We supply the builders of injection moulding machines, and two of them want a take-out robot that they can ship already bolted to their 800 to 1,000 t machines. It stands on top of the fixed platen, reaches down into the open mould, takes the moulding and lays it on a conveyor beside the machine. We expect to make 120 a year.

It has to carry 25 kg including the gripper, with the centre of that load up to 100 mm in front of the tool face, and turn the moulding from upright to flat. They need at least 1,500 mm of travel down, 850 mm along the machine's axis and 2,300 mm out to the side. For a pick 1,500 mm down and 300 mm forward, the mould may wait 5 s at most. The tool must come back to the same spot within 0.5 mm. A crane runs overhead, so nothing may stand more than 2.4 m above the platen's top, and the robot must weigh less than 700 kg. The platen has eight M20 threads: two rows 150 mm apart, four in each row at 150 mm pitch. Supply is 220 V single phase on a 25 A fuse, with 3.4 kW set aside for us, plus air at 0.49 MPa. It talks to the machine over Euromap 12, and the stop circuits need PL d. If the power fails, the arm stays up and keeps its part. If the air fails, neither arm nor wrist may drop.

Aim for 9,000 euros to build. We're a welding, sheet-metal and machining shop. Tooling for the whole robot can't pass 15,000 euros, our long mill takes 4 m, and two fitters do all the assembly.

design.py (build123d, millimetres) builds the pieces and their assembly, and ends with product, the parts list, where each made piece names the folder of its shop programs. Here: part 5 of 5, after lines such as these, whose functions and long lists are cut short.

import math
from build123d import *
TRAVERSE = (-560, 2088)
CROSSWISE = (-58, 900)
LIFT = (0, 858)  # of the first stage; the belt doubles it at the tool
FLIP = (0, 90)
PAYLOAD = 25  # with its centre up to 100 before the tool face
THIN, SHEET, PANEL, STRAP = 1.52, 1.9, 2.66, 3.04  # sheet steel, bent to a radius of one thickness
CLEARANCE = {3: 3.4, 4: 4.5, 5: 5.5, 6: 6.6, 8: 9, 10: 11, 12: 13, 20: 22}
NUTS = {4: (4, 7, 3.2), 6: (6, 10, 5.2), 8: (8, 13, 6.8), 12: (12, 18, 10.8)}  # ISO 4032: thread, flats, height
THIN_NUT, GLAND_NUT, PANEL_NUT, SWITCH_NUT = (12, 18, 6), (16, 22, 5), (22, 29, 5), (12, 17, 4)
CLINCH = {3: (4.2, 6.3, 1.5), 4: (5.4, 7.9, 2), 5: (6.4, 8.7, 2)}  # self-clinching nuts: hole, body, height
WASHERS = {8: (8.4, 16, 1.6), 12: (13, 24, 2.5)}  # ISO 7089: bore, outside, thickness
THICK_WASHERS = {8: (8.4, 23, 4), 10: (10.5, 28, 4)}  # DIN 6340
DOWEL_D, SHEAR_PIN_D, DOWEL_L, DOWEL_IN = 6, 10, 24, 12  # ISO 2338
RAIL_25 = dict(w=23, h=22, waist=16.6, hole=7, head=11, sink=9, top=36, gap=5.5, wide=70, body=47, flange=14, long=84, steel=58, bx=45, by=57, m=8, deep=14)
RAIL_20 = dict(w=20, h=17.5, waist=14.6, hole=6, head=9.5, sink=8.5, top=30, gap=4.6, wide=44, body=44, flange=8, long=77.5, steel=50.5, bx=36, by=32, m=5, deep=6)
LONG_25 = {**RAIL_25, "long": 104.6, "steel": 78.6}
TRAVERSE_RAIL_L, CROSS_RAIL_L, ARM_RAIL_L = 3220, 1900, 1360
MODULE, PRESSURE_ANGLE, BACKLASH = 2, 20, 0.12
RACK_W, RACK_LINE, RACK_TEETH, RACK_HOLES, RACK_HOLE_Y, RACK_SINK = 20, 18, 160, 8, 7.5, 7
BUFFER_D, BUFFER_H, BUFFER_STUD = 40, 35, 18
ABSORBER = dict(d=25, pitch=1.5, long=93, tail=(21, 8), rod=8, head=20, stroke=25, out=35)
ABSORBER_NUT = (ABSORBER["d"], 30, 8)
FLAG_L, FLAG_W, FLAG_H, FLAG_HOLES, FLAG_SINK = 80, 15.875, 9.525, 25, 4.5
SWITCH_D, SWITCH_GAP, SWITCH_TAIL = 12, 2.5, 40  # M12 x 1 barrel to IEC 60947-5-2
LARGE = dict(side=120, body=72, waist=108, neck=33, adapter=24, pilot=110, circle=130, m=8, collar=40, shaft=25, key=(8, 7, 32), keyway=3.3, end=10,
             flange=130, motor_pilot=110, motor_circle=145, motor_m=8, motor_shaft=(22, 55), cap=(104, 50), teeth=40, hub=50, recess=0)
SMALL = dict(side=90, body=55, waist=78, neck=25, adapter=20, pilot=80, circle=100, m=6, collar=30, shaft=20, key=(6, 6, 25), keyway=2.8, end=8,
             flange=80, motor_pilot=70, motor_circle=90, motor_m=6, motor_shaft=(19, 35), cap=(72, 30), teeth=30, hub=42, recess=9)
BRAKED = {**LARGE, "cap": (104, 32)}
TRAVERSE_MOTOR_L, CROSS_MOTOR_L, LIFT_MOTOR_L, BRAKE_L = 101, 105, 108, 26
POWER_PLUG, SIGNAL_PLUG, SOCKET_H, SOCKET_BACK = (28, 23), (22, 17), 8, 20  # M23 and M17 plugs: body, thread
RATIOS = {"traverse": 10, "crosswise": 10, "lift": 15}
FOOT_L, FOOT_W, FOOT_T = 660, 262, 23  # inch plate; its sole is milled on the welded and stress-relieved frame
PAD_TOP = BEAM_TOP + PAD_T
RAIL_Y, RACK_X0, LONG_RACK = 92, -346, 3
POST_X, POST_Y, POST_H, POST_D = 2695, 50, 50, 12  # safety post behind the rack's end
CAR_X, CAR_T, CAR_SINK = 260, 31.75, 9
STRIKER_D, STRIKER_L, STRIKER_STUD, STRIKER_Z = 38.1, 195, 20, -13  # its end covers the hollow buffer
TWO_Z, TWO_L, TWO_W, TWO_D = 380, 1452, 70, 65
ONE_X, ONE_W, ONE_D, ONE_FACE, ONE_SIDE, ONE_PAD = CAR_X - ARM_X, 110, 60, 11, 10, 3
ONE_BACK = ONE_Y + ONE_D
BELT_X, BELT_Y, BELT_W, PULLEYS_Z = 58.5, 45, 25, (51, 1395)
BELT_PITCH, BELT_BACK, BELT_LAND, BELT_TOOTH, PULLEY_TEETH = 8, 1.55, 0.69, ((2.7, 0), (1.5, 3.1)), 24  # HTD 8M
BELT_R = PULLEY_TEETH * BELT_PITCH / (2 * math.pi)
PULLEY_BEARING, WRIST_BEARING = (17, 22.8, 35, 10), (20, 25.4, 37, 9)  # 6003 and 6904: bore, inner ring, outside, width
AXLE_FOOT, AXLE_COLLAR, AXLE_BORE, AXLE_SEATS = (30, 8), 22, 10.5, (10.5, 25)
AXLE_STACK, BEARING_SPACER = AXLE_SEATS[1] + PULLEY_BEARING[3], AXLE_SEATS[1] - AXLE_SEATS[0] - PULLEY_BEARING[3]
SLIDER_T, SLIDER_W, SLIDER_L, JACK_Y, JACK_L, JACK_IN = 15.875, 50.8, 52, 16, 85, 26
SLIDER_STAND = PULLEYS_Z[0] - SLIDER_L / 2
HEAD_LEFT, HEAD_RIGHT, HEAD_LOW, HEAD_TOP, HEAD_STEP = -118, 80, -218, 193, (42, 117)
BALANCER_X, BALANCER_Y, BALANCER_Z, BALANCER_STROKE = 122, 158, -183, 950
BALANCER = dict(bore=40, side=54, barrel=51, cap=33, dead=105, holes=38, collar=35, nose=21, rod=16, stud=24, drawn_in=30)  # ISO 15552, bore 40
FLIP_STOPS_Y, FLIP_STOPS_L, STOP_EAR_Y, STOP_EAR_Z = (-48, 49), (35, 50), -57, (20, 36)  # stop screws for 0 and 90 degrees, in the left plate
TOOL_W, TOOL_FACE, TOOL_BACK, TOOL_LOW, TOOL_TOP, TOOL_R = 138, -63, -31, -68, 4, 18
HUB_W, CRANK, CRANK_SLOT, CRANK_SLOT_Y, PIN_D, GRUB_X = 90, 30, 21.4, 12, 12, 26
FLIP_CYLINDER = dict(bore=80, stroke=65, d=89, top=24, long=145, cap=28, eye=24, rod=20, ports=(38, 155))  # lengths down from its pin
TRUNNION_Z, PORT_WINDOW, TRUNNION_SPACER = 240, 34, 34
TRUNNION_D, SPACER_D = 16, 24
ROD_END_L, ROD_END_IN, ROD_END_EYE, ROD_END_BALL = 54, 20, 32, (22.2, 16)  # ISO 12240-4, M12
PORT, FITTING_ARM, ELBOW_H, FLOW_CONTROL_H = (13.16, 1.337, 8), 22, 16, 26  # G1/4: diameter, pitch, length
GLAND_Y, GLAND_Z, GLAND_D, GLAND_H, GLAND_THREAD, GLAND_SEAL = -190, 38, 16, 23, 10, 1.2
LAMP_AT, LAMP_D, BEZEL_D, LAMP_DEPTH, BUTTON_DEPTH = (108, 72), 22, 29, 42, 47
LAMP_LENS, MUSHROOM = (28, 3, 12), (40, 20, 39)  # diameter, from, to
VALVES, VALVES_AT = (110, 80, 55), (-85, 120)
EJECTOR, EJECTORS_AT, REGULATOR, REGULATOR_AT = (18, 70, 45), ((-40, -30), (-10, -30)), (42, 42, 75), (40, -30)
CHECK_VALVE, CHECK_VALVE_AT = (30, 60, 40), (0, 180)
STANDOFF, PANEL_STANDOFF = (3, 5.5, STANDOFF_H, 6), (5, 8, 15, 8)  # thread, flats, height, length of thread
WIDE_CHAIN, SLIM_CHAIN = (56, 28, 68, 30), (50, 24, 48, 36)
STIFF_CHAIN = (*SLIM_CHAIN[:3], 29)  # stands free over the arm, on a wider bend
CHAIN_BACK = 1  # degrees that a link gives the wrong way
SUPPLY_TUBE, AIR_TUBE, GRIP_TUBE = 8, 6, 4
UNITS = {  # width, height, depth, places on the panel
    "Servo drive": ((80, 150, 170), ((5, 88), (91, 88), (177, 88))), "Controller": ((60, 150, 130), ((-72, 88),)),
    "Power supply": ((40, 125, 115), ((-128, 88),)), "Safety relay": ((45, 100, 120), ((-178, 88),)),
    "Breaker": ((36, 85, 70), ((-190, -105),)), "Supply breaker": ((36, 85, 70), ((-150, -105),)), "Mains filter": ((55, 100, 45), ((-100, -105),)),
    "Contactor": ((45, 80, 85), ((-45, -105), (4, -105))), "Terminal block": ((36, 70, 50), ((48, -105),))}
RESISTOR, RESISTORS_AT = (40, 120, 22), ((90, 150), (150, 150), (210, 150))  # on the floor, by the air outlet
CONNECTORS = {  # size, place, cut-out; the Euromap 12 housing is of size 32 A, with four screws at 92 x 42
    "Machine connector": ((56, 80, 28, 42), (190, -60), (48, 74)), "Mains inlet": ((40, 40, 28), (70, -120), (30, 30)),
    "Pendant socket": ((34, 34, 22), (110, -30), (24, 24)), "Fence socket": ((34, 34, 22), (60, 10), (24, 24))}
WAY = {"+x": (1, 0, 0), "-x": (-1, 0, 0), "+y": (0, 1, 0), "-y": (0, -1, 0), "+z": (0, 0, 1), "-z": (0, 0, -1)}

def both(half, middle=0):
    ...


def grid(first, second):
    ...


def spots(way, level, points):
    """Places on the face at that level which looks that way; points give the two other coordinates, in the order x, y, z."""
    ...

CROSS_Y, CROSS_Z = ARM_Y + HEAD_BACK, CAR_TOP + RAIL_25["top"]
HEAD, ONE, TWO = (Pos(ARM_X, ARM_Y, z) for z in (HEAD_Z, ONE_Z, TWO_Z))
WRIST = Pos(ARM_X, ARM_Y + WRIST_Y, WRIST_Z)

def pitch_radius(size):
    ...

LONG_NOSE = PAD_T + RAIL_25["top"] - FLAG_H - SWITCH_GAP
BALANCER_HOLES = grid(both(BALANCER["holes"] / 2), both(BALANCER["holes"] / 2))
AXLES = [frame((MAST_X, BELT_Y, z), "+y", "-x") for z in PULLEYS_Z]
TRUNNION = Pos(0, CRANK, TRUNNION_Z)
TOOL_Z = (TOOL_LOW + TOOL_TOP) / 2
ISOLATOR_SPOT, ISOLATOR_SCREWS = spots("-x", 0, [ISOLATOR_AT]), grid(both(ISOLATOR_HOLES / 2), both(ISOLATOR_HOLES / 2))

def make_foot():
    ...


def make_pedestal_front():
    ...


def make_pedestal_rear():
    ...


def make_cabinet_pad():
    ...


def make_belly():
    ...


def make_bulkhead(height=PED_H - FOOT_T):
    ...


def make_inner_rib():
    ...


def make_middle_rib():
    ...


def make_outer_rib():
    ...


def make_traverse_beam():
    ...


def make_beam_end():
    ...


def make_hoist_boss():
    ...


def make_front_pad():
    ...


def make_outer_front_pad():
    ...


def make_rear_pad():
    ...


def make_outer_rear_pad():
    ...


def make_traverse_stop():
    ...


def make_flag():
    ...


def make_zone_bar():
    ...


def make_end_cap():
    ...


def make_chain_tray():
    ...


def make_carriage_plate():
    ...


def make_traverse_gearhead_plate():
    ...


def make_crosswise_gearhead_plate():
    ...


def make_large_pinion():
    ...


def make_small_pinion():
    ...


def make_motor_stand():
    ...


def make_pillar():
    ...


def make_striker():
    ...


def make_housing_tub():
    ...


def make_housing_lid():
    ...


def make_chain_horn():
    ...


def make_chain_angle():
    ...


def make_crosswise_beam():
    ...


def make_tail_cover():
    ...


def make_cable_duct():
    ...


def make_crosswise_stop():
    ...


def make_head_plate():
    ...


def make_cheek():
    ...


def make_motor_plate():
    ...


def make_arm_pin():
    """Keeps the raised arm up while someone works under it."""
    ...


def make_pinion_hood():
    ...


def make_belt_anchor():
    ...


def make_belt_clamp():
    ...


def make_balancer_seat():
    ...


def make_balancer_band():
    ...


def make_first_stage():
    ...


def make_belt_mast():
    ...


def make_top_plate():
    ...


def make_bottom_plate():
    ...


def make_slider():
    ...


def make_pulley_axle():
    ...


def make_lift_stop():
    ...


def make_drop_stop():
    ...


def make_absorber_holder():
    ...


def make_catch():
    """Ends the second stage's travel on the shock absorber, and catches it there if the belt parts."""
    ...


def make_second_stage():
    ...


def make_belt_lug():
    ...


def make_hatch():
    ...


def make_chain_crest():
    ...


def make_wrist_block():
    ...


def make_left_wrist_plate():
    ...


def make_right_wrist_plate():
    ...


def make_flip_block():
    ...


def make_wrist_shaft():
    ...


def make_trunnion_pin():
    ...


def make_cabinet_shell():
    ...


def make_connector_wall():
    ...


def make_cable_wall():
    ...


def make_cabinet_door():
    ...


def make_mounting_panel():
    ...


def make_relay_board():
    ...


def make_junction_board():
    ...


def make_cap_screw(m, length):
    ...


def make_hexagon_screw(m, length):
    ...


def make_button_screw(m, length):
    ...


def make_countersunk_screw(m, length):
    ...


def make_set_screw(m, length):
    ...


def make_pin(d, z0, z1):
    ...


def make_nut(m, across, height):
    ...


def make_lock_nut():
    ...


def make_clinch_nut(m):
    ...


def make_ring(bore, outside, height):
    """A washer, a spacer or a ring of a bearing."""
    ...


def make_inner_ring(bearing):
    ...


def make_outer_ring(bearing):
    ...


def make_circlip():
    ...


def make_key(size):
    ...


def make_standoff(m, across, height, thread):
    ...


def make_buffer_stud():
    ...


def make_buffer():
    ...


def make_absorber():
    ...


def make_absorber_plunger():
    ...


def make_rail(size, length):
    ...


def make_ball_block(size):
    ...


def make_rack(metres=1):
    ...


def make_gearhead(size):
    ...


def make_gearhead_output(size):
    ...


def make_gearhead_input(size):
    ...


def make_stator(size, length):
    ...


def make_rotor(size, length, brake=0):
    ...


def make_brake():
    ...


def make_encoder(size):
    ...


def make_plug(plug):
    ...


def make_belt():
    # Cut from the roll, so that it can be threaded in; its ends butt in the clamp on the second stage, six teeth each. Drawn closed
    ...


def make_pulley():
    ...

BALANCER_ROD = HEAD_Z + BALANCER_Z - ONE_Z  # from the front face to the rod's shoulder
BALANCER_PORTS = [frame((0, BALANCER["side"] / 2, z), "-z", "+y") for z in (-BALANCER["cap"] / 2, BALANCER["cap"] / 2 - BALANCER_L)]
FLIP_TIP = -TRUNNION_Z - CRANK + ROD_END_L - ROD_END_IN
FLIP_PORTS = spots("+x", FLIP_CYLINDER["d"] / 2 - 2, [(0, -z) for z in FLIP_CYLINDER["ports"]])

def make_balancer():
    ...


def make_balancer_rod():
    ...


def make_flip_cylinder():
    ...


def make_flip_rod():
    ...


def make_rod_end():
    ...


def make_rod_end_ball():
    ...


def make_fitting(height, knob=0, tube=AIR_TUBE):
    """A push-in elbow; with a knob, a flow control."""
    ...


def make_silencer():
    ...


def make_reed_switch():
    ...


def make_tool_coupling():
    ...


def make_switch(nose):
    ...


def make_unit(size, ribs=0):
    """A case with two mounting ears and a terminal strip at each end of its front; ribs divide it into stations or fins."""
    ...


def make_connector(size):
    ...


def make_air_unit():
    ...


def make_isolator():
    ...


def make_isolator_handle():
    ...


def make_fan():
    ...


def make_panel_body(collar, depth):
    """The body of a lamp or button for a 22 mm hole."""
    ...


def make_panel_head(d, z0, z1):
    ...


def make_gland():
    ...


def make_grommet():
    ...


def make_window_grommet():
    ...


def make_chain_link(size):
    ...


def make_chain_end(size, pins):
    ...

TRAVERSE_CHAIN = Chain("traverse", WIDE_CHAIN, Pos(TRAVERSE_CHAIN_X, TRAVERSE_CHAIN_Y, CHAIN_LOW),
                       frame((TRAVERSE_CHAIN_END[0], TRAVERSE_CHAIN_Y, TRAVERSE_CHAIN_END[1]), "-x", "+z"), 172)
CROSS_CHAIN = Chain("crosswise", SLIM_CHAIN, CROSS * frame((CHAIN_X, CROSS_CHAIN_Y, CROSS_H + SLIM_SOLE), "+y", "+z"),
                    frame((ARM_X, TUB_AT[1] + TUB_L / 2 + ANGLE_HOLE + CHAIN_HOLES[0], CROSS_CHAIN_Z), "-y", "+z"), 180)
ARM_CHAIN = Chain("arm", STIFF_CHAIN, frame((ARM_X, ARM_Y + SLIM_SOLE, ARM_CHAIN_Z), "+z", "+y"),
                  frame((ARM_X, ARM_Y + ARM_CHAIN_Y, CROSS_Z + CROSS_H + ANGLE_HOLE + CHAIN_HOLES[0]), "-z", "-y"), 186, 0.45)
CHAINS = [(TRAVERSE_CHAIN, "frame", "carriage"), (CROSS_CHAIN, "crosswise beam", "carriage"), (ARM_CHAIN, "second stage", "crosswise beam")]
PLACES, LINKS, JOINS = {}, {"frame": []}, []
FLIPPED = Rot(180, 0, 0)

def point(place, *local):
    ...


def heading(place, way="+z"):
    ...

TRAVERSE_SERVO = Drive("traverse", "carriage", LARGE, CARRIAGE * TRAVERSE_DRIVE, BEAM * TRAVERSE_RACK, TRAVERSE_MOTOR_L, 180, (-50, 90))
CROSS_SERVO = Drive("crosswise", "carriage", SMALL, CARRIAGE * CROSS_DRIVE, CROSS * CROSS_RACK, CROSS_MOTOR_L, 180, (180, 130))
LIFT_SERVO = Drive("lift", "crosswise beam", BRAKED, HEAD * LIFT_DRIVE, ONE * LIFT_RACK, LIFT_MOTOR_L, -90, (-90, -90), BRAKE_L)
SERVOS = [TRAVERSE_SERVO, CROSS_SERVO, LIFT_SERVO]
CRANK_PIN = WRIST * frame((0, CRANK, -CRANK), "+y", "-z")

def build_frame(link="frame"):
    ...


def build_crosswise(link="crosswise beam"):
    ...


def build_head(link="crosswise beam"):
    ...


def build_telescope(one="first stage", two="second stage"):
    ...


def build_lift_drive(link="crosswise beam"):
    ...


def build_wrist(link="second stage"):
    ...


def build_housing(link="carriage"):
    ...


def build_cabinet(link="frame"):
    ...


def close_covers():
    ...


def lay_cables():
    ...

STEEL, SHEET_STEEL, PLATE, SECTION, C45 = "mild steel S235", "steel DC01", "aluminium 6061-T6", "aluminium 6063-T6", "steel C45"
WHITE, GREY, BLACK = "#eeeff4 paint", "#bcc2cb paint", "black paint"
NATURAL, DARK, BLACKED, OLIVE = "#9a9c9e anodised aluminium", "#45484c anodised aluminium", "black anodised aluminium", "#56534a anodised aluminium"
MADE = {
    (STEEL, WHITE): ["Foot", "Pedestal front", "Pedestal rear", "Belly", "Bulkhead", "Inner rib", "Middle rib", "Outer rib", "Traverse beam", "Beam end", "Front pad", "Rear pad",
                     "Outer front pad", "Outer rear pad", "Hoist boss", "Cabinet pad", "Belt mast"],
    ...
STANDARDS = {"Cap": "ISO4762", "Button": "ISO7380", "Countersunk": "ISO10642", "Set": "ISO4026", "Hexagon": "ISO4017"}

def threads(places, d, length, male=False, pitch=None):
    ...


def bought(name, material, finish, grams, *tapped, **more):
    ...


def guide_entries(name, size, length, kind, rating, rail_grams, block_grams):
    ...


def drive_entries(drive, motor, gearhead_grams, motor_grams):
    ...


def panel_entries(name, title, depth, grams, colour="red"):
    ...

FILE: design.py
def list_pieces():
    buffer, gland, rod_end = f"elastomer profile buffer {BUFFER_D} x {BUFFER_H}, stud M8, 115 J in 16 mm", "nylon cable gland M16 x 1.5 with locknut", "rod end ISO 12240-4 series K, M12 male, bore 12"
    balancer = f"ISO air cylinder 40 x {BALANCER_STROKE}, magnetic piston, 754 N at 6 bar"
    flip = f"round air cylinder {FLIP_CYLINDER['bore']} x {FLIP_CYLINDER['stroke']}, adjustable air cushions 12 J, magnetic piston, 3016 N at 6 bar"
    absorber = "hydraulic shock absorber M25 x 1.5 with lock nut, stroke 25, 400 J in an emergency stop"
    isolator = "main switch, two-pole isolator 230 V 32 A, red handle for a padlock, four screws at 48"
    stud, ports = threads(Pos(), PORT[0], PORT[2], True, PORT[1]), lambda places: threads(places, PORT[0], PORT[2] + 2, pitch=PORT[1])
    barrel = threads(Pos(), SWITCH_D, SWITCH_TAIL, True, 1)
    return {
        **{name: {"folder": name.lower().replace(" ", "_"), "material": material, "finish": finish} for (material, finish), names in MADE.items() for name in names},
        "Slider": {"folder": "slider", "material": STEEL, "finish": "zinc steel",
                   "threads": threads(spots("+z", SLIDER_L / 2, grid([0], both(JACK_Y))), 6, JACK_IN) + threads(spots("-x", -SLIDER_T / 2, [(0, 0)]), 10, SLIDER_T)},
        **{name: {"bought": f"{STANDARDS[name.split()[0]]} {name.split()[-1]}", "finish": "blackened steel"} for name in PLACES if " screw M" in name},
        "Dowel": {"bought": f"ISO2338 {DOWEL_D}x{DOWEL_L}"}, "Shear pin": {"bought": f"ISO2338 {SHEAR_PIN_D}x{DOWEL_L}"}, "Crank pin": {"bought": f"ISO2338 {PIN_D}x{HUB_W}"},
        "Striker stud": {"bought": f"ROD M10x{2 * STRIKER_STUD}"}, "Tension rod": {"bought": f"ROD M6x{JACK_L}"},
        **{f"Clinch nut M{m}": {"bought": f"CLINCH M{m}"} for m in CLINCH}, "Lock nut": {"bought": "ISO10511 M4"},
        **{f"Nut M{m}": {"bought": f"ISO4032 M{m}"} for m in (4, 6, 8)}, "Balancer nut": {"bought": "ISO4032 M12x1.25"}, "Rod end nut": {"bought": "ISO4035 M12"},
        "Washer M8": {"bought": "ISO7089 M8"}, "Washer M12": {"bought": "ISO7089 M12"},
        "Thick washer M8": bought("thick hardened washer DIN 6340 M8, 23 x 4", C45, "blackened steel", 11),
        "Thick washer M10": bought("thick hardened washer DIN 6340 M10, 28 x 4", C45, "blackened steel", 17),
        "Large key": bought("parallel key DIN6885 A 8 x 7 x 32, steel C45", C45, "steel", 13),
        "Small key": bought("parallel key DIN6885 A 6 x 6 x 25, steel C45", C45, "steel", 7),
        "Circlip": bought("shaft circlip DIN 471 20 x 1.2, groove 19 x 1.3", "spring steel", "blackened spring steel", 1.3),
        "Safety post": bought(f"aluminium round spacer M6 x {POST_H}, plain, outside {POST_D}", "aluminium", NATURAL, 11),
        "Slider spacer": bought(f"steel round spacer M6 x {SLIDER_STAND:g}, plain, outside {POST_D}", "zinc steel", "zinc steel", 15),
        "Bearing spacer": bought(f"ground steel spacer ring {PULLEY_BEARING[0]} x {AXLE_COLLAR} x {BEARING_SPACER}", "steel", "ground steel", 5.3),
        "Trunnion spacer": bought(f"round spacer M16 x {TRUNNION_SPACER}, bore 16.2, outside {SPACER_D}, nylon", "pa6", "grey plastic", 10),
        **{name: bought(f"{metal} standoff M{m} x {height}, male-female", metal, metal, grams, threads(Pos(), m, thread, True), threads(Pos(0, 0, height), m, thread))
           for name, metal, (m, _, height, thread), grams in (("Standoff", "brass", STANDOFF, 2.2), ("Panel standoff", "zinc steel", PANEL_STANDOFF, 6.5))},
        **{f"Pulley bearing {ring}": {"bought": "BEARING 6003"} for ring in ("inner", "outer")},
        **{f"Wrist bearing {ring}": bought("sealed ball bearing 6904-2RS, 20 x 37 x 9", "bearing steel", "ground steel", grams) for ring, grams in (("inner", 13), ("outer", 24))},
        "Buffer stud": bought(buffer, "zinc steel", "zinc steel", 18, threads(Pos(), 8, BUFFER_STUD, True)),
        "Buffer": bought(buffer, "TPU", "black rubber", 30),
        "Shock absorber": bought(absorber, "steel", "nickel", 240, threads(Pos(), ABSORBER["d"], ABSORBER["long"] - ABSORBER["tail"][1], True, ABSORBER["pitch"])),
        "Absorber plunger": bought(absorber, "steel", "nickel", 40),
        "Absorber nut": bought(absorber, "steel", "nickel", 18, threads(FLIPPED, ABSORBER["d"], ABSORBER_NUT[2], pitch=ABSORBER["pitch"])),
        **guide_entries("Traverse", LONG_25, TRAVERSE_RAIL_L, "25, flanged long", 32.75, 3.21, 800),
        **guide_entries("Crosswise", RAIL_25, CROSS_RAIL_L, "25, flanged", 26.5, 3.21, 590),
        **guide_entries("Arm", RAIL_20, ARM_RAIL_L, "20, standard", 17.8, 2.21, 300),
        **{name: bought(f"gear rack module {MODULE}, 20 x 20, {metres * RACK_TEETH} teeth, induction-hardened to 50 HRC, drilled", C45, "blackened steel", 2750 * metres) for name, metres in (("Rack", 1), ("Long rack", LONG_RACK))},
        **drive_entries(TRAVERSE_SERVO, "AC servo motor 130 flange, 220 V, 1000 W, 3.2 N m, 3000 rpm, 17-bit encoder", (4600, 2300, 600), (4300, 1800, 350)),
        **drive_entries(CROSS_SERVO, "AC servo motor 80 flange, 220 V, 750 W, 2.4 N m, 3000 rpm, 17-bit encoder", (1900, 1050, 250), (1950, 800, 150)),
        **drive_entries(LIFT_SERVO, "AC servo motor 130 flange, 220 V, 1500 W, 4.8 N m, 3000 rpm, 17-bit encoder, 10 N m spring brake 24 V", (4800, 2600, 600), (4900, 2100, 350, 1500)),
        "Power plug": bought("angled motor plug M23, 8 pins, keyed, 630 V 30 A", "zinc", BLACK, 110, threads(FLIPPED, POWER_PLUG[1], SOCKET_H, pitch=1)),
        "Encoder plug": bought("angled encoder plug M17, 9 pins, keyed", "zinc", BLACK, 55, threads(FLIPPED, SIGNAL_PLUG[1], SOCKET_H, pitch=1)),
        "Belt": bought(f"timing belt round-tooth 8 mm, {BELT_W} wide, polyurethane with steel cords, open-ended, cut to 2880, 360 teeth", "TPU", "black rubber", 460),
        "Pulley": bought(f"toothed idler HTD 8M, {PULLEY_TEETH} teeth, {BELT_W} mm belt, sold with two N7 seats for 6003 bearings", "aluminium", "aluminium", 140),
        "Balancer": bought(balancer, "aluminium", WHITE, 2560, threads(spots("+z", 0, BALANCER_HOLES), 6, 16), ports(BALANCER_PORTS)),
        "Balancer rod": bought(balancer, "chromed steel C45", "chrome", 1710, threads(Pos(0, 0, BALANCER_ROD) * FLIPPED, 12, BALANCER["stud"], True, 1.25)),
        "Flip cylinder": bought(flip, "aluminium", NATURAL, 1400, ports(FLIP_PORTS)),
        "Flip rod": bought(flip, "chromed steel C45", "chrome", 720, threads(Pos(0, 0, FLIP_TIP) * FLIPPED, 12, ROD_END_IN + 5)),
        "Rod end": bought(rod_end, "zinc steel", "zinc steel", 59, threads(Pos(0, 0, -ROD_END_L) * FLIPPED, 12, 33, True)),
        "Rod end ball": bought(rod_end, "bearing steel", "chrome", 26),
        "Elbow": bought("banjo elbow G1/4 for 8 mm tube, 10 bar", "pbt and brass", "black plastic", 20, stud),
        "Flow control": bought("one-way flow control G1/4 for 6 mm tube, with pilot-operated check valve, bleed button and 4 mm ports for its pilot and another's, 10 bar", "pbt and brass", "dark grey plastic", 70, stud),
        "Silencer": bought("exhaust silencer G1/4, angled", "aluminium", NATURAL, 60, stud),
        "Reed switch": bought("cylinder reed switch 24 V with band clamp", "stainless steel", "black plastic", 25),
        "Tool coupling": bought("tool coupling block, four push-in ports and a sensor socket", "aluminium", BLACKED, 110),
        "Long switch": bought("inductive proximity switch M12 x 1, long barrel, 4 mm range, 24 V PNP", "brass", "nickel", 45, barrel),
        "Short switch": bought("inductive proximity switch M12 x 1, 4 mm range, 24 V PNP", "brass", "nickel", 35, barrel),
        "Arm switch": bought("inductive proximity switch M12 x 1, extra long barrel, 4 mm range, 24 V PNP", "brass", "nickel", 60, barrel),
        "Switch nut": bought("thin lock nut M12 x 1 for a proximity switch", "brass", "nickel", 4, threads(Pos(0, 0, SWITCH_NUT[2]), SWITCH_D, SWITCH_NUT[2], pitch=1)),
        "Valve island": bought("valve island 24 V 1 W a coil: two 5/2 valves with two coils, three 3/2 valves normally open, push-in ports", "aluminium", NATURAL, 900),
        "Check valve": bought("double pilot-operated check valve with bleed buttons, 4 mm push-in ports, 10 bar", "aluminium", NATURAL, 160),
        "Ejector": bought("vacuum ejector with filter, vacuum switch 24 V, non-return valve and release valve 24 V 1 W, shut without power", "pbt", "light grey plastic", 140),
        "Balance regulator": bought("precision air regulator with pressure switch, 0.1 to 8 bar", "aluminium", NATURAL, 300),
        "Air unit": bought("air service unit: lockable shut-off and soft-start valve, filter-regulator, gauge, 8 mm push-in ports, 10 bar", "aluminium", "dark grey plastic", 620),
        "Servo drive": bought("AC servo drive 220 V, 1500 W, 9 A rated, 27 A peak, safe torque off", "aluminium and pc", "dark grey plastic", 1700),
        "Controller": bought("three-axis motion controller 24 V, 32 inputs, 32 outputs", "steel and pc", "dark grey plastic", 700),
        "Power supply": bought("enclosed power supply 24 V 150 W, 6.5 A, 125 x 115 x 40", "aluminium", "aluminium", 600),
        "Safety relay": bought("safety relay 24 V, category 3 PL d: four two-channel inputs, monitored reset, feedback loop, instant and delayed contacts", "pa6", "yellow plastic", 360),
        "Isolator": bought(isolator, "pa6", "grey plastic", 160, threads(spots("+z", -SHEET, ISOLATOR_SCREWS), 4, 10)),
        "Isolator handle": bought(isolator, "pa6", "red plastic", 45),
        "Breaker": bought("two-pole circuit breaker 230 V 25 A", "pa6", "light grey plastic", 240),
        "Supply breaker": bought("two-pole circuit breaker 230 V 4 A", "pa6", "light grey plastic", 240),
        "Terminal block": bought("two-pole distribution block 250 V 40 A, four ways of 6 mm2, finger-safe", "pa6", "grey plastic", 110),
        "Mains filter": bought("mains filter 250 V 25 A", "steel", "zinc steel", 400),
        "Contactor": bought("contactor 230 V 25 A with mirror contact, coil 24 V with suppressor", "pa6", "grey plastic", 450),
        "Braking resistor": bought("braking resistor 40 ohm 200 W, aluminium housed", "aluminium", "aluminium", 250),
        "Machine connector": bought("32-pin moulding machine connector, Euromap 12, panel housing size 32 A", "aluminium", "grey paint", 200),
        "Mains inlet": bought("industrial mains inlet 250 V 25 A, panel housing", "aluminium", "grey paint", 80),
        "Pendant socket": bought("teach pendant socket, 12 pins, panel housing", "aluminium", "grey paint", 50),
        "Fence socket": bought("socket for the fence's door switch, 4 pins, panel housing", "aluminium", "grey paint", 50),
        "Fan": bought("cabinet fan 92 x 25, 24 V 3 W", "pbt, glass-filled", "black plastic", 85),
        **panel_entries("Lamp", "red LED alarm lamp for a 22 mm hole, 24 V 0.5 W", LAMP_DEPTH, (14, 4)),
        **panel_entries("Stop button", "one-piece emergency stop button for a 22 mm hole, 2 NC, 24 V 3 A", BUTTON_DEPTH, (42, 14)),
        **panel_entries("Reset button", "one-piece push button for a 22 mm hole, 1 NO, 24 V 3 A", BUTTON_DEPTH, (22, 4), "blue"),
        "Gland": bought(gland, "pa6", "black plastic", 6, threads(Pos(), GLAND_D, GLAND_THREAD, True, 1.5)),
        "Gland seal": bought("sealing washer for a cable gland M16, 1.5 thick", "rubber", "black rubber", 0.3),  # drawn squeezed by a fifth
        "Gland nut": bought(gland, "pa6", "black plastic", 1.3, threads(Pos(0, 0, GLAND_NUT[2]), GLAND_D, GLAND_NUT[2], pitch=1.5)),
        "Grommet": bought("rubber grommet for a 35 mm hole, 35 x 28, 2 mm panel", "rubber", "black rubber", 5.3),
        "Window grommet": bought("oblong rubber grommet for a 66 x 30 window, 2 mm panel", "rubber", "black rubber", 7),
        "Stiff chain link": bought(f"cable chain {STIFF_CHAIN[1]} x {STIFF_CHAIN[2]}, pitch {STIFF_CHAIN[0]}, bend radius 100", "PA6-GF30", "black plastic", 20),
        **{f"{kind} chain {part}": bought(f"cable chain {size[1]} x {size[2]}, pitch {size[0]}, with end brackets", "PA6-GF30", "black plastic", grams)
           for kind, size, grams in (("Wide", WIDE_CHAIN, 28), ("Slim", SLIM_CHAIN, 20)) for part in ("link", "pin end", "bore end")}}


# ======================================================================== Motion

def joint(name, kind, parent, moves, place, way="+z", **more):
    return {"name": name, "type": kind, "on": parent, "moves": moves, "at": point(place), "axis": heading(place, way), **more}


def chain_joints(chain, first):
    return [joint(link, "hinge", parent, link, place, "-y", range=[-bend - CHAIN_BACK, chain.size[3] - bend], limp=True)
            for parent, link, place, bend in zip([first] + chain.links, chain.links, chain.places, chain.bends())]


def chain_pose(chain, shift):
    """The links' angles from those drawn; two hinges are left free to close the chain."""
    return {link: round(now - drawn, 3) for link, now, drawn in zip(chain.links, chain.bends(shift), chain.bends()) if link not in (chain.links[0], chain.links[-4])}


def stroke(axis, start, end, seconds, flip=None):
    """One move of an axis in short steps, with its chain rolling along."""
    chain, way = {"traverse": (TRAVERSE_CHAIN, (1, 0, 0)), "crosswise": (CROSS_CHAIN, (0, 1, 0)), "lift": (ARM_CHAIN, (0, 0, 2))}[axis]
    count = math.ceil(abs((end - start) * sum(way)) / chain.size[0])
    clock = [seconds * math.acos(1 - 2 * k / count) / math.pi for k in range(count + 1)]
    steps = []
    for k in range(1, count + 1):
        value = start + (end - start) * k / count
        move = {axis: value, **chain_pose(chain, [value * w for w in way])}
        if flip:
            move["flip"] = flip[0] + (flip[1] - flip[0]) * k / count
        if axis == "lift":
            move["lower pulley"] = -math.degrees(value / BELT_R)  # it rolls along the run that the head holds
        steps.append({"move": move, "seconds": round(clock[k] - clock[k - 1], 3), "steady": True})
    return steps


def copies(name, piece):
    return [place * piece for place in PLACES[name]]


if __name__ == "__main__":
    order = build_frame() + build_crosswise() + build_head() + build_telescope() + build_lift_drive() + build_wrist() + build_housing() + build_cabinet() + close_covers()
    assembly = Compound(children=[
        *copies("Foot", make_foot()),  # Foot
        *copies("Pedestal front", make_pedestal_front()),  # Pedestal front
        *copies("Belly", make_belly()),  # Belly
        *copies("Bulkhead", make_bulkhead()),  # Bulkhead
        *copies("Inner rib", make_inner_rib()),  # Inner rib
        *copies("Middle rib", make_middle_rib()),  # Middle rib
        *copies("Outer rib", make_outer_rib()),  # Outer rib
        *copies("Pedestal rear", make_pedestal_rear()),  # Pedestal rear
        *copies("Traverse beam", make_traverse_beam()),  # Traverse beam
        *copies("Beam end", make_beam_end()),  # Beam end
        *copies("Front pad", make_front_pad()),  # Front pad
        *copies("Rear pad", make_rear_pad()),  # Rear pad
        *copies("Outer front pad", make_outer_front_pad()),  # Outer front pad
        *copies("Outer rear pad", make_outer_rear_pad()),  # Outer rear pad
        *copies("Hoist boss", make_hoist_boss()),  # Hoist boss
        *copies("Cabinet pad", make_cabinet_pad()),  # Cabinet pad
        *copies("Flag", make_flag()),  # Flag
        *copies("Zone bar", make_zone_bar()),  # Zone bar
        *copies("Chain tray", make_chain_tray()),  # Chain tray
        *copies("End cap", make_end_cap()),  # End cap
        *copies("Carriage plate", make_carriage_plate()),  # Carriage plate
        *copies("Motor stand", make_motor_stand()),  # Motor stand
        *copies("Pillar", make_pillar()),  # Pillar
        *copies("Traverse stop", make_traverse_stop()),  # Traverse stop
        *copies("Crosswise beam", make_crosswise_beam()),  # Crosswise beam
        *copies("Tail cover", make_tail_cover()),  # Tail cover
        *copies("Cable duct", make_cable_duct()),  # Cable duct
        *copies("Chain angle", make_chain_angle()),  # Chain angle
        *copies("Crosswise stop", make_crosswise_stop()),  # Crosswise stop
        *copies("Striker", make_striker()),  # Striker
        *copies("Traverse gearhead plate", make_traverse_gearhead_plate()),  # Traverse gearhead plate
        *copies("Large pinion", make_large_pinion()),  # Large pinion
        *copies("Crosswise gearhead plate", make_crosswise_gearhead_plate()),  # Crosswise gearhead plate
        *copies("Small pinion", make_small_pinion()),  # Small pinion
        *copies("Head plate", make_head_plate()),  # Head plate
        *copies("Belt anchor", make_belt_anchor()),  # Belt anchor
        *copies("Cheek", make_cheek()),  # Cheek
        *copies("Balancer seat", make_balancer_seat()),  # Balancer seat
        *copies("Balancer band", make_balancer_band()),  # Balancer band
        *copies("First stage", make_first_stage()),  # First stage
        *copies("Lift stop", make_lift_stop()),  # Lift stop
        *copies("Drop stop", make_drop_stop()),  # Drop stop
        *copies("Absorber holder", make_absorber_holder()),  # Absorber holder
        *copies("Catch", make_catch()),  # Catch
        *copies("Belt mast", make_belt_mast()),  # Belt mast
        *copies("Slider", make_slider()),  # Slider
        *copies("Pulley axle", make_pulley_axle()),  # Pulley axle
        *copies("Belt lug", make_belt_lug()),  # Belt lug
        *copies("Belt clamp", make_belt_clamp()),  # Belt clamp
        *copies("Bottom plate", make_bottom_plate()),  # Bottom plate
        *copies("Top plate", make_top_plate()),  # Top plate
        *copies("Second stage", make_second_stage()),  # Second stage
        *copies("Chain crest", make_chain_crest()),  # Chain crest
        *copies("Hatch", make_hatch()),  # Hatch
        *copies("Motor plate", make_motor_plate()),  # Motor plate
        *copies("Arm pin", make_arm_pin()),  # Arm pin
        *copies("Pinion hood", make_pinion_hood()),  # Pinion hood
        *copies("Wrist block", make_wrist_block()),  # Wrist block
        *copies("Flip block", make_flip_block()),  # Flip block
        *copies("Trunnion pin", make_trunnion_pin()),  # Trunnion pin
        *copies("Left wrist plate", make_left_wrist_plate()),  # Left wrist plate
        *copies("Right wrist plate", make_right_wrist_plate()),  # Right wrist plate
        *copies("Wrist shaft", make_wrist_shaft()),  # Wrist shaft
        *copies("Housing tub", make_housing_tub()),  # Housing tub
        *copies("Junction board", make_junction_board()),  # Junction board
        *copies("Chain horn", make_chain_horn()),  # Chain horn
        *copies("Cabinet shell", make_cabinet_shell()),  # Cabinet shell
        *copies("Connector wall", make_connector_wall()),  # Connector wall
        *copies("Cable wall", make_cable_wall()),  # Cable wall
        *copies("Mounting panel", make_mounting_panel()),  # Mounting panel
        *copies("Relay board", make_relay_board()),  # Relay board
        *copies("Housing lid", make_housing_lid()),  # Housing lid
        *copies("Cabinet door", make_cabinet_door()),  # Cabinet door
        *copies("Traverse rail", make_rail(RAIL_25, TRAVERSE_RAIL_L)),  # Traverse rail
        *copies("Long rack", make_rack(LONG_RACK)),  # Long rack
        *copies("Clinch nut M5", make_clinch_nut(5)),  # Clinch nut M5
        *copies("Wide chain bore end", make_chain_end(WIDE_CHAIN, False)),  # Wide chain bore end
        *copies("Crosswise block", make_ball_block(RAIL_25)),  # Crosswise block
        *copies("Traverse block", make_ball_block(LONG_25)),  # Traverse block
        *copies("Long switch", make_switch(LONG_NOSE)),  # Long switch
        *copies("Switch nut", make_nut(*SWITCH_NUT)),  # Switch nut
        *copies("Buffer stud", make_buffer_stud()),  # Buffer stud
        *copies("Buffer", make_buffer()),  # Buffer
        *copies("Shock absorber", make_absorber()),  # Shock absorber
        *copies("Absorber plunger", make_absorber_plunger()),  # Absorber plunger
        *copies("Absorber nut", make_nut(*ABSORBER_NUT)),  # Absorber nut
        *copies("Safety post", make_ring(CLEARANCE[6], POST_D, POST_H)),  # Safety post
        *copies("Crosswise rail", make_rail(RAIL_25, CROSS_RAIL_L)),  # Crosswise rail
        *copies("Rack", make_rack()),  # Rack
        *copies("Dowel", make_pin(DOWEL_D, 0, DOWEL_L)),  # Dowel
        *copies("Shear pin", make_pin(SHEAR_PIN_D, 0, DOWEL_L)),  # Shear pin
        *copies("Slim chain bore end", make_chain_end(SLIM_CHAIN, False)),  # Slim chain bore end
        *copies("Slim chain pin end", make_chain_end(SLIM_CHAIN, True)),  # Slim chain pin end
        *copies("Striker stud", make_pin(10, -2 * STRIKER_STUD, 0)),  # Striker stud
        *copies("Traverse gearhead", make_gearhead(LARGE)),  # Traverse gearhead
        *copies("Traverse gearhead output", make_gearhead_output(LARGE)),  # Traverse gearhead output
        *copies("Traverse gearhead input", make_gearhead_input(LARGE)),  # Traverse gearhead input
        *copies("Large key", make_key(LARGE)),  # Large key
        *copies("Thick washer M10", make_ring(*THICK_WASHERS[10])),  # Thick washer M10
        *copies("Traverse stator", make_stator(LARGE, TRAVERSE_MOTOR_L)),  # Traverse stator
        *copies("Traverse encoder", make_encoder(LARGE)),  # Traverse encoder
        *copies("Traverse rotor", make_rotor(LARGE, TRAVERSE_MOTOR_L)),  # Traverse rotor
        *copies("Washer M8", make_ring(*WASHERS[8])),  # Washer M8
        *copies("Power plug", make_plug(POWER_PLUG)),  # Power plug
        *copies("Encoder plug", make_plug(SIGNAL_PLUG)),  # Encoder plug
        *copies("Crosswise gearhead", make_gearhead(SMALL)),  # Crosswise gearhead
        *copies("Crosswise gearhead output", make_gearhead_output(SMALL)),  # Crosswise gearhead output
        *copies("Crosswise gearhead input", make_gearhead_input(SMALL)),  # Crosswise gearhead input
        *copies("Small key", make_key(SMALL)),  # Small key
        *copies("Thick washer M8", make_ring(*THICK_WASHERS[8])),  # Thick washer M8
        *copies("Crosswise stator", make_stator(SMALL, CROSS_MOTOR_L)),  # Crosswise stator
        *copies("Crosswise encoder", make_encoder(SMALL)),  # Crosswise encoder
        *copies("Crosswise rotor", make_rotor(SMALL, CROSS_MOTOR_L)),  # Crosswise rotor
        *copies("Short switch", make_switch(RAIL_20["top"] - FLAG_H - SWITCH_GAP)),  # Short switch
        *copies("Arm switch", make_switch(-HEAD_LEFT - TWO_W / 2 - FLAG_H - SWITCH_GAP)),  # Arm switch
        *copies("Arm block", make_ball_block(RAIL_20)),  # Arm block
        *copies("Balancer", make_balancer()),  # Balancer
        *copies("Balancer rod", make_balancer_rod()),  # Balancer rod
        *copies("Elbow", make_fitting(ELBOW_H, tube=SUPPLY_TUBE)),  # Elbow
        *copies("Silencer", make_silencer()),  # Silencer
        *copies("Arm rail", make_rail(RAIL_20, ARM_RAIL_L)),  # Arm rail
        *copies("Pulley", make_pulley()),  # Pulley
        *copies("Pulley bearing inner", make_inner_ring(PULLEY_BEARING)),  # Pulley bearing inner
        *copies("Pulley bearing outer", make_outer_ring(PULLEY_BEARING)),  # Pulley bearing outer
        *copies("Bearing spacer", make_ring(PULLEY_BEARING[0] + 0.1, AXLE_COLLAR, BEARING_SPACER)),  # Bearing spacer
        *copies("Tension rod", make_pin(6, -JACK_L, 0)),  # Tension rod
        *copies("Nut M6", make_nut(*NUTS[6])),  # Nut M6
        *copies("Nut M8", make_nut(*NUTS[8])),  # Nut M8
        *copies("Belt", make_belt()),  # Belt
        *copies("Slider spacer", make_ring(CLEARANCE[6], POST_D, SLIDER_STAND)),  # Slider spacer
        *copies("Balancer nut", make_nut(*NUTS[12])),  # Balancer nut
        *copies("Lift gearhead", make_gearhead(BRAKED)),  # Lift gearhead
        *copies("Lift gearhead output", make_gearhead_output(BRAKED)),  # Lift gearhead output
        *copies("Lift gearhead input", make_gearhead_input(BRAKED)),  # Lift gearhead input
        *copies("Lift stator", make_stator(BRAKED, LIFT_MOTOR_L)),  # Lift stator
        *copies("Lift encoder", make_encoder(BRAKED)),  # Lift encoder
        *copies("Lift rotor", make_rotor(BRAKED, LIFT_MOTOR_L, BRAKE_L)),  # Lift rotor
        *copies("Lift brake", make_brake()),  # Lift brake
        *copies("Flip cylinder", make_flip_cylinder()),  # Flip cylinder
        *copies("Flip rod", make_flip_rod()),  # Flip rod
        *copies("Reed switch", make_reed_switch()),  # Reed switch
        *copies("Rod end", make_rod_end()),  # Rod end
        *copies("Rod end ball", make_rod_end_ball()),  # Rod end ball
        *copies("Rod end nut", make_nut(*THIN_NUT)),  # Rod end nut
        *copies("Washer M12", make_ring(*WASHERS[12])),  # Washer M12
        *copies("Crank pin", make_pin(PIN_D, 0, HUB_W)),  # Crank pin
        *copies("Trunnion spacer", make_ring(TRUNNION_D + 0.2, SPACER_D, TRUNNION_SPACER)),  # Trunnion spacer
        *copies("Wrist bearing inner", make_inner_ring(WRIST_BEARING)),  # Wrist bearing inner
        *copies("Wrist bearing outer", make_outer_ring(WRIST_BEARING)),  # Wrist bearing outer
        *copies("Circlip", make_circlip()),  # Circlip
        *copies("Flow control", make_fitting(FLOW_CONTROL_H, 10)),  # Flow control
        *copies("Tool coupling", make_tool_coupling()),  # Tool coupling
        *copies("Clinch nut M4", make_clinch_nut(4)),  # Clinch nut M4
        *copies("Clinch nut M3", make_clinch_nut(3)),  # Clinch nut M3
        *copies("Grommet", make_grommet()),  # Grommet
        *copies("Window grommet", make_window_grommet()),  # Window grommet
        *copies("Valve island", make_unit(VALVES, 4)),  # Valve island
        *copies("Ejector", make_unit(EJECTOR)),  # Ejector
        *copies("Balance regulator", make_unit(REGULATOR)),  # Balance regulator
        *copies("Check valve", make_unit(CHECK_VALVE)),  # Check valve
        *copies("Standoff", make_standoff(*STANDOFF)),  # Standoff
        *copies("Panel standoff", make_standoff(*PANEL_STANDOFF)),  # Panel standoff
        *copies("Lamp body", make_panel_body(LAMP_LENS[1], LAMP_DEPTH)),  # Lamp body
        *copies("Lamp head", make_panel_head(*LAMP_LENS)),  # Lamp head
        *copies("Lamp nut", make_ring(*PANEL_NUT)),  # Lamp nut
        *copies("Wide chain pin end", make_chain_end(WIDE_CHAIN, True)),  # Wide chain pin end
        *copies("Nut M4", make_nut(*NUTS[4])),  # Nut M4
        *copies("Machine connector", make_connector(CONNECTORS["Machine connector"][0])),  # Machine connector
        *copies("Mains inlet", make_connector(CONNECTORS["Mains inlet"][0])),  # Mains inlet
        *copies("Pendant socket", make_connector(CONNECTORS["Pendant socket"][0])),  # Pendant socket
        *copies("Fence socket", make_connector(CONNECTORS["Fence socket"][0])),  # Fence socket
        *copies("Isolator", make_isolator()),  # Isolator
        *copies("Isolator handle", make_isolator_handle()),  # Isolator handle
        *copies("Servo drive", make_unit(UNITS["Servo drive"][0], 6)),  # Servo drive
        *copies("Controller", make_unit(UNITS["Controller"][0], 6)),  # Controller
        *copies("Power supply", make_unit(UNITS["Power supply"][0], 6)),  # Power supply
        *copies("Breaker", make_unit(UNITS["Breaker"][0])),  # Breaker
        *copies("Supply breaker", make_unit(UNITS["Supply breaker"][0])),  # Supply breaker
        *copies("Safety relay", make_unit(UNITS["Safety relay"][0])),  # Safety relay
        *copies("Terminal block", make_unit(UNITS["Terminal block"][0])),  # Terminal block
        *copies("Mains filter", make_unit(UNITS["Mains filter"][0])),  # Mains filter
        *copies("Contactor", make_unit(UNITS["Contactor"][0])),  # Contactor
        *copies("Braking resistor", make_unit(RESISTOR, 6)),  # Braking resistor
        *copies("Fan", make_fan()),  # Fan
        *copies("Lock nut", make_lock_nut()),  # Lock nut
        *copies("Air unit", make_air_unit()),  # Air unit
        *copies("Wide chain link", make_chain_link(WIDE_CHAIN)),  # Wide chain link
        *copies("Slim chain link", make_chain_link(SLIM_CHAIN)),  # Slim chain link
        *copies("Stiff chain link", make_chain_link(STIFF_CHAIN)),  # Stiff chain link
        *copies("Gland seal", make_ring(GLAND_D, GLAND_D + 5, GLAND_SEAL)),  # Gland seal
        *copies("Gland", make_gland()),  # Gland
        *copies("Gland nut", make_nut(*GLAND_NUT)),  # Gland nut
        *copies("Stop button body", make_panel_body(MUSHROOM[1], BUTTON_DEPTH)),  # Stop button body
        *copies("Stop button head", make_panel_head(*MUSHROOM)),  # Stop button head
        *copies("Stop button nut", make_ring(*PANEL_NUT)),  # Stop button nut
        *copies("Reset button body", make_panel_body(LAMP_LENS[1], BUTTON_DEPTH)),  # Reset button body
        *copies("Reset button head", make_panel_head(*LAMP_LENS)),  # Reset button head
        *copies("Reset button nut", make_ring(*PANEL_NUT)),  # Reset button nut
        *copies("Button screw M4x8", make_button_screw(4, 8)),  # Button screw M4x8
        *copies("Button screw M4x10", make_button_screw(4, 10)),  # Button screw M4x10
        *copies("Button screw M5x12", make_button_screw(5, 12)),  # Button screw M5x12
        *copies("Button screw M8x16", make_button_screw(8, 16)),  # Button screw M8x16
        *copies("Button screw M10x20", make_button_screw(10, 20)),  # Button screw M10x20
        *copies("Button screw M10x55", make_button_screw(10, 55)),  # Button screw M10x55
        *copies("Cap screw M3x6", make_cap_screw(3, 6)),  # Cap screw M3x6
        *copies("Cap screw M4x8", make_cap_screw(4, 8)),  # Cap screw M4x8
        *copies("Cap screw M4x12", make_cap_screw(4, 12)),  # Cap screw M4x12
        *copies("Cap screw M4x30", make_cap_screw(4, 30)),  # Cap screw M4x30
        *copies("Cap screw M4x35", make_cap_screw(4, 35)),  # Cap screw M4x35
        *copies("Cap screw M5x10", make_cap_screw(5, 10)),  # Cap screw M5x10
        *copies("Cap screw M5x16", make_cap_screw(5, 16)),  # Cap screw M5x16
        *copies("Cap screw M5x20", make_cap_screw(5, 20)),  # Cap screw M5x20
        *copies("Cap screw M5x25", make_cap_screw(5, 25)),  # Cap screw M5x25
        *copies("Cap screw M5x50", make_cap_screw(5, 50)),  # Cap screw M5x50
        *copies("Cap screw M6x12", make_cap_screw(6, 12)),  # Cap screw M6x12
        *copies("Cap screw M6x16", make_cap_screw(6, 16)),  # Cap screw M6x16
        *copies("Cap screw M6x20", make_cap_screw(6, 20)),  # Cap screw M6x20
        *copies("Cap screw M6x25", make_cap_screw(6, 25)),  # Cap screw M6x25
        *copies("Cap screw M6x30", make_cap_screw(6, 30)),  # Cap screw M6x30
        *copies("Cap screw M6x35", make_cap_screw(6, 35)),  # Cap screw M6x35
        *copies("Cap screw M6x60", make_cap_screw(6, 60)),  # Cap screw M6x60
        *copies("Cap screw M8x20", make_cap_screw(8, 20)),  # Cap screw M8x20
        *copies("Cap screw M8x25", make_cap_screw(8, 25)),  # Cap screw M8x25
        *copies("Cap screw M8x30", make_cap_screw(8, 30)),  # Cap screw M8x30
        *copies("Cap screw M8x35", make_cap_screw(8, 35)),  # Cap screw M8x35
        *copies("Cap screw M8x40", make_cap_screw(8, 40)),  # Cap screw M8x40
        *copies("Cap screw M8x60", make_cap_screw(8, 60)),  # Cap screw M8x60
        *copies("Cap screw M10x30", make_cap_screw(10, 30)),  # Cap screw M10x30
        *copies("Cap screw M10x40", make_cap_screw(10, 40)),  # Cap screw M10x40
        *copies("Countersunk screw M5x10", make_countersunk_screw(5, 10)),  # Countersunk screw M5x10
        *copies("Hexagon screw M8x35", make_hexagon_screw(8, 35)),  # Hexagon screw M8x35
        *copies("Hexagon screw M8x50", make_hexagon_screw(8, 50)),  # Hexagon screw M8x50
        *copies("Set screw M6x10", make_set_screw(6, 10)),  # Set screw M6x10
    ])

    product = {
        "name": "Three-axis servo take-out robot with telescopic arm",
        "yearly": 120,
        "pieces": list_pieces(),
        "bodies": LINKS,
        "joins": JOINS,

        "joints": [
            joint("traverse", "slide", "frame", "carriage", Pos(CAR_X, 0, PAD_TOP), "+x", range=TRAVERSE),
            joint("crosswise", "slide", "carriage", "crosswise beam", Pos(CAR_X, 0, CROSS_Z), "-y", range=CROSSWISE),
            joint("lift", "slide", "crosswise beam", "first stage", HEAD * Pos(ONE_X, ONE_BACK, 0), "-z", range=LIFT),
            joint("telescope", "slide", "first stage", "second stage", HEAD * Pos(0, TWO_D, 0), "-z", range=LIFT),
            joint("flip", "hinge", "second stage", "flip", WRIST, "+x", range=FLIP),
            joint("flip cylinder", "hinge", "second stage", "flip cylinder", WRIST * TRUNNION, "+x"),
            joint("flip rod", "slide", "flip cylinder", "flip rod", WRIST * TRUNNION, range=[0, 2 * CRANK]),
            *[joint(f"{d.axis} {part}", "hinge", d.link, f"{d.axis} {part}", d.place) for d in SERVOS for part in ("pinion", "rotor")],
            *[joint(name, "hinge", "first stage", name, ONE * axle) for name, axle in zip(("lower pulley", "upper pulley"), AXLES)],
            *[hinge for chain, first, _ in CHAINS for hinge in chain_joints(chain, first)]],
        "stops": [
            {"joint": "traverse", "at": TRAVERSE[0], "between": ["Carriage plate-1", "Absorber plunger-1"]},
            {"joint": "traverse", "at": TRAVERSE[1], "between": ["Carriage plate-1", "Absorber plunger-2"]},
            {"joint": "crosswise", "at": CROSSWISE[0], "between": ["Buffer-1", "Carriage plate-1"]},
            {"joint": "crosswise", "at": CROSSWISE[1], "between": ["Buffer-2", "Striker-1"]},
            {"joint": "lift", "at": LIFT[0], "between": ["Buffer-4", "Belt anchor-1"]},
            {"joint": "lift", "at": LIFT[1], "between": ["Buffer-3", "Belt anchor-1"]},
            {"joint": "telescope", "at": LIFT[1], "between": ["Catch-1", "Absorber plunger-3"]},
            *[{"joint": "flip", "at": angle, "between": ["Flip block-1", f"Hexagon screw M8x{length}-1"]} for angle, length in zip(FLIP, FLIP_STOPS_L)]],
        "loops": [
            {"between": ["flip rod", "flip"], "at": point(CRANK_PIN), "axis": WAY["+x"]},
            *[{"between": [chain.links[-1], far], "at": point(chain.end), "axis": heading(chain.end, "+y")} for chain, _, far in CHAINS]],
        "couples": [
            *[{"follows": f"{d.axis} pinion", "drive": d.axis, "ratio": math.degrees(1 / pitch_radius(d.size)), "between": between}
              for d, between in zip(SERVOS, (["Large pinion-1", "Long rack-1"], ["Small pinion-1", "Rack-1"], ["Large pinion-2", "Rack-2"]))],
            *[{"follows": f"{d.axis} rotor", "drive": f"{d.axis} pinion", "ratio": RATIOS[d.axis], "unit": True,
               "between": [f"{d.name} gearhead input-1", f"{d.name} gearhead output-1"]} for d in SERVOS],
            {"follows": "upper pulley", "drive": "lower pulley", "between": ["Pulley-2", "Pulley-1"], "belt": "Belt-1"},
            {"follows": "telescope", "drive": "lift", "ratio": 1, "cable": True}],  # it is pulled by the toothed belt, clamped to head and second stage
        "drives": [
            {"joint": "traverse", "by": ["Traverse stator-1", "Traverse rotor-1"], "rated": 755, "peak": 2265, "speed": 1257},
            {"joint": "crosswise", "by": ["Crosswise stator-1", "Crosswise rotor-1"], "rated": 757, "peak": 2270, "speed": 942},
            {"joint": "lift", "by": ["Lift stator-1", "Lift rotor-1"], "rated": 1680, "peak": 5040, "speed": 838, "brake": True},  # the balancer lifts 520 N besides
            {"joint": "flip", "by": ["Flip cylinder-1", "Flip rod-1"], "rated": 62, "peak": 67, "speed": 130}],  # pulling and pushing at 0.49 MPa, less a tenth for the seals
        "tools": [{"on": "Flip block-1", "at": point(WRIST, 0, TOOL_FACE, TOOL_Z), "payload_kg": PAYLOAD}],
        "carries": [{"on": ["Flip block-1"], "newtons": 10 * PAYLOAD}],
        # 220 V, 25 A, in cores of 4 mm2: inlet, lockable isolator, breaker, filter, two contactors in series, terminal block, a pair to each servo drive (9 A rated, 27 A peak).
        # Earth, 4 mm2: to the panel, on to a stud each on cabinet and door, and from the cabinet to a screw in the pedestal. Each drive has a braking resistor of its own, by 2 x 1.5 mm2.
        # 24 V, 6.5 A: power supply, behind the filter and a 4 A breaker, by 3 x 0.75 mm2; controller 1 A, brake 0.8 A, contactors 0.4 A, relays 0.5 A, valves 0.4 A, fan, lamp and switches 0.4 A.
        # Air, 0.49 MPa: service unit, 8 mm tube along the traverse chain, valve island; 8 mm on to the balancer, 6 mm to flip cylinder and vacuum, 4 mm to a gripper.
        # Without 24 V, the two-coil valves of flip and gripper stay as they are, and vacuum and balance stay on; without air, check valves hold wrist and gripper, and non-return valves the vacuum.
        # Traverse (5 A, 15 peak) and crosswise motor (4 A, 12 peak): drives 1 and 2, each by a 9 mm cable of 4 x 1 mm2, one core the earth; encoders by 6 mm cables.
        # Lift motor (7 A, 21 peak): drive 3, by an 11 mm cable of 4 x 1 + 2 x 0.5 mm2; the pair is the brake's, fed from the relay board. Fan: power supply.
        # Eleven axis switches, two reed switches, two vacuum switches, pressure switch, nine valve coils (two in the ejectors, on five-pole plugs) and lamp: junction board, then a 9 mm cable of 30 cores to the controller.
        # Safety relay, two channels each: stop button in series with the pendant's, the machine's stop (Euromap 12, pins 1/9), its gate (3/11), the fence's door.
        # Any of them tells the controller at once to brake; 0.5 s later both contactors drop, the drives' safe torque off opens and the brake loses its supply.
        # Only the reset button restarts it, and only if both contactors' mirror contacts have closed. The robot's own buttons also stop the machine (19/27).
        # Relay board: the machine's other signals. Mould area free (18/26) needs the arm-up or the outside switch, by a 4 mm lead of their own, the only one with four-pole plugs. Pendant: to the controller.
        "cables": lay_cables(),
        "order": order,
        # Down into the open mould, forward to the moulding, back and up; out along the beam with the wrist turning down; set down; return.
        "show": [*stroke("lift", 0, 600, 1.1), *stroke("crosswise", 0, 300, 0.5), *stroke("crosswise", 300, 0, 0.5), *stroke("lift", 600, 0, 1.1),
                 *stroke("traverse", 0, 1450, 1.6, FLIP), *stroke("lift", 0, 300, 0.6), *stroke("lift", 300, 0, 0.6), *stroke("traverse", 1450, 0, 1.6, FLIP[::-1])],
        "stands": False,
        "mounted": ["Foot-1"],  # by eight M20 bolts of the moulding machine
        "edge": [0, -1, FOOT_W / 2],
        "part_of": "injection moulding machine",
        "spec": {"grams": 600000, "volts": 220, "watts": 3400,
                 "loads": [{"on": "Flip block-1", "newtons": PAYLOAD * gain, "way": WAY[way]} for gain, way in ((16, "-z"), (3, "+x"), (3, "-y"))]},  # the payload, speeding up
    }
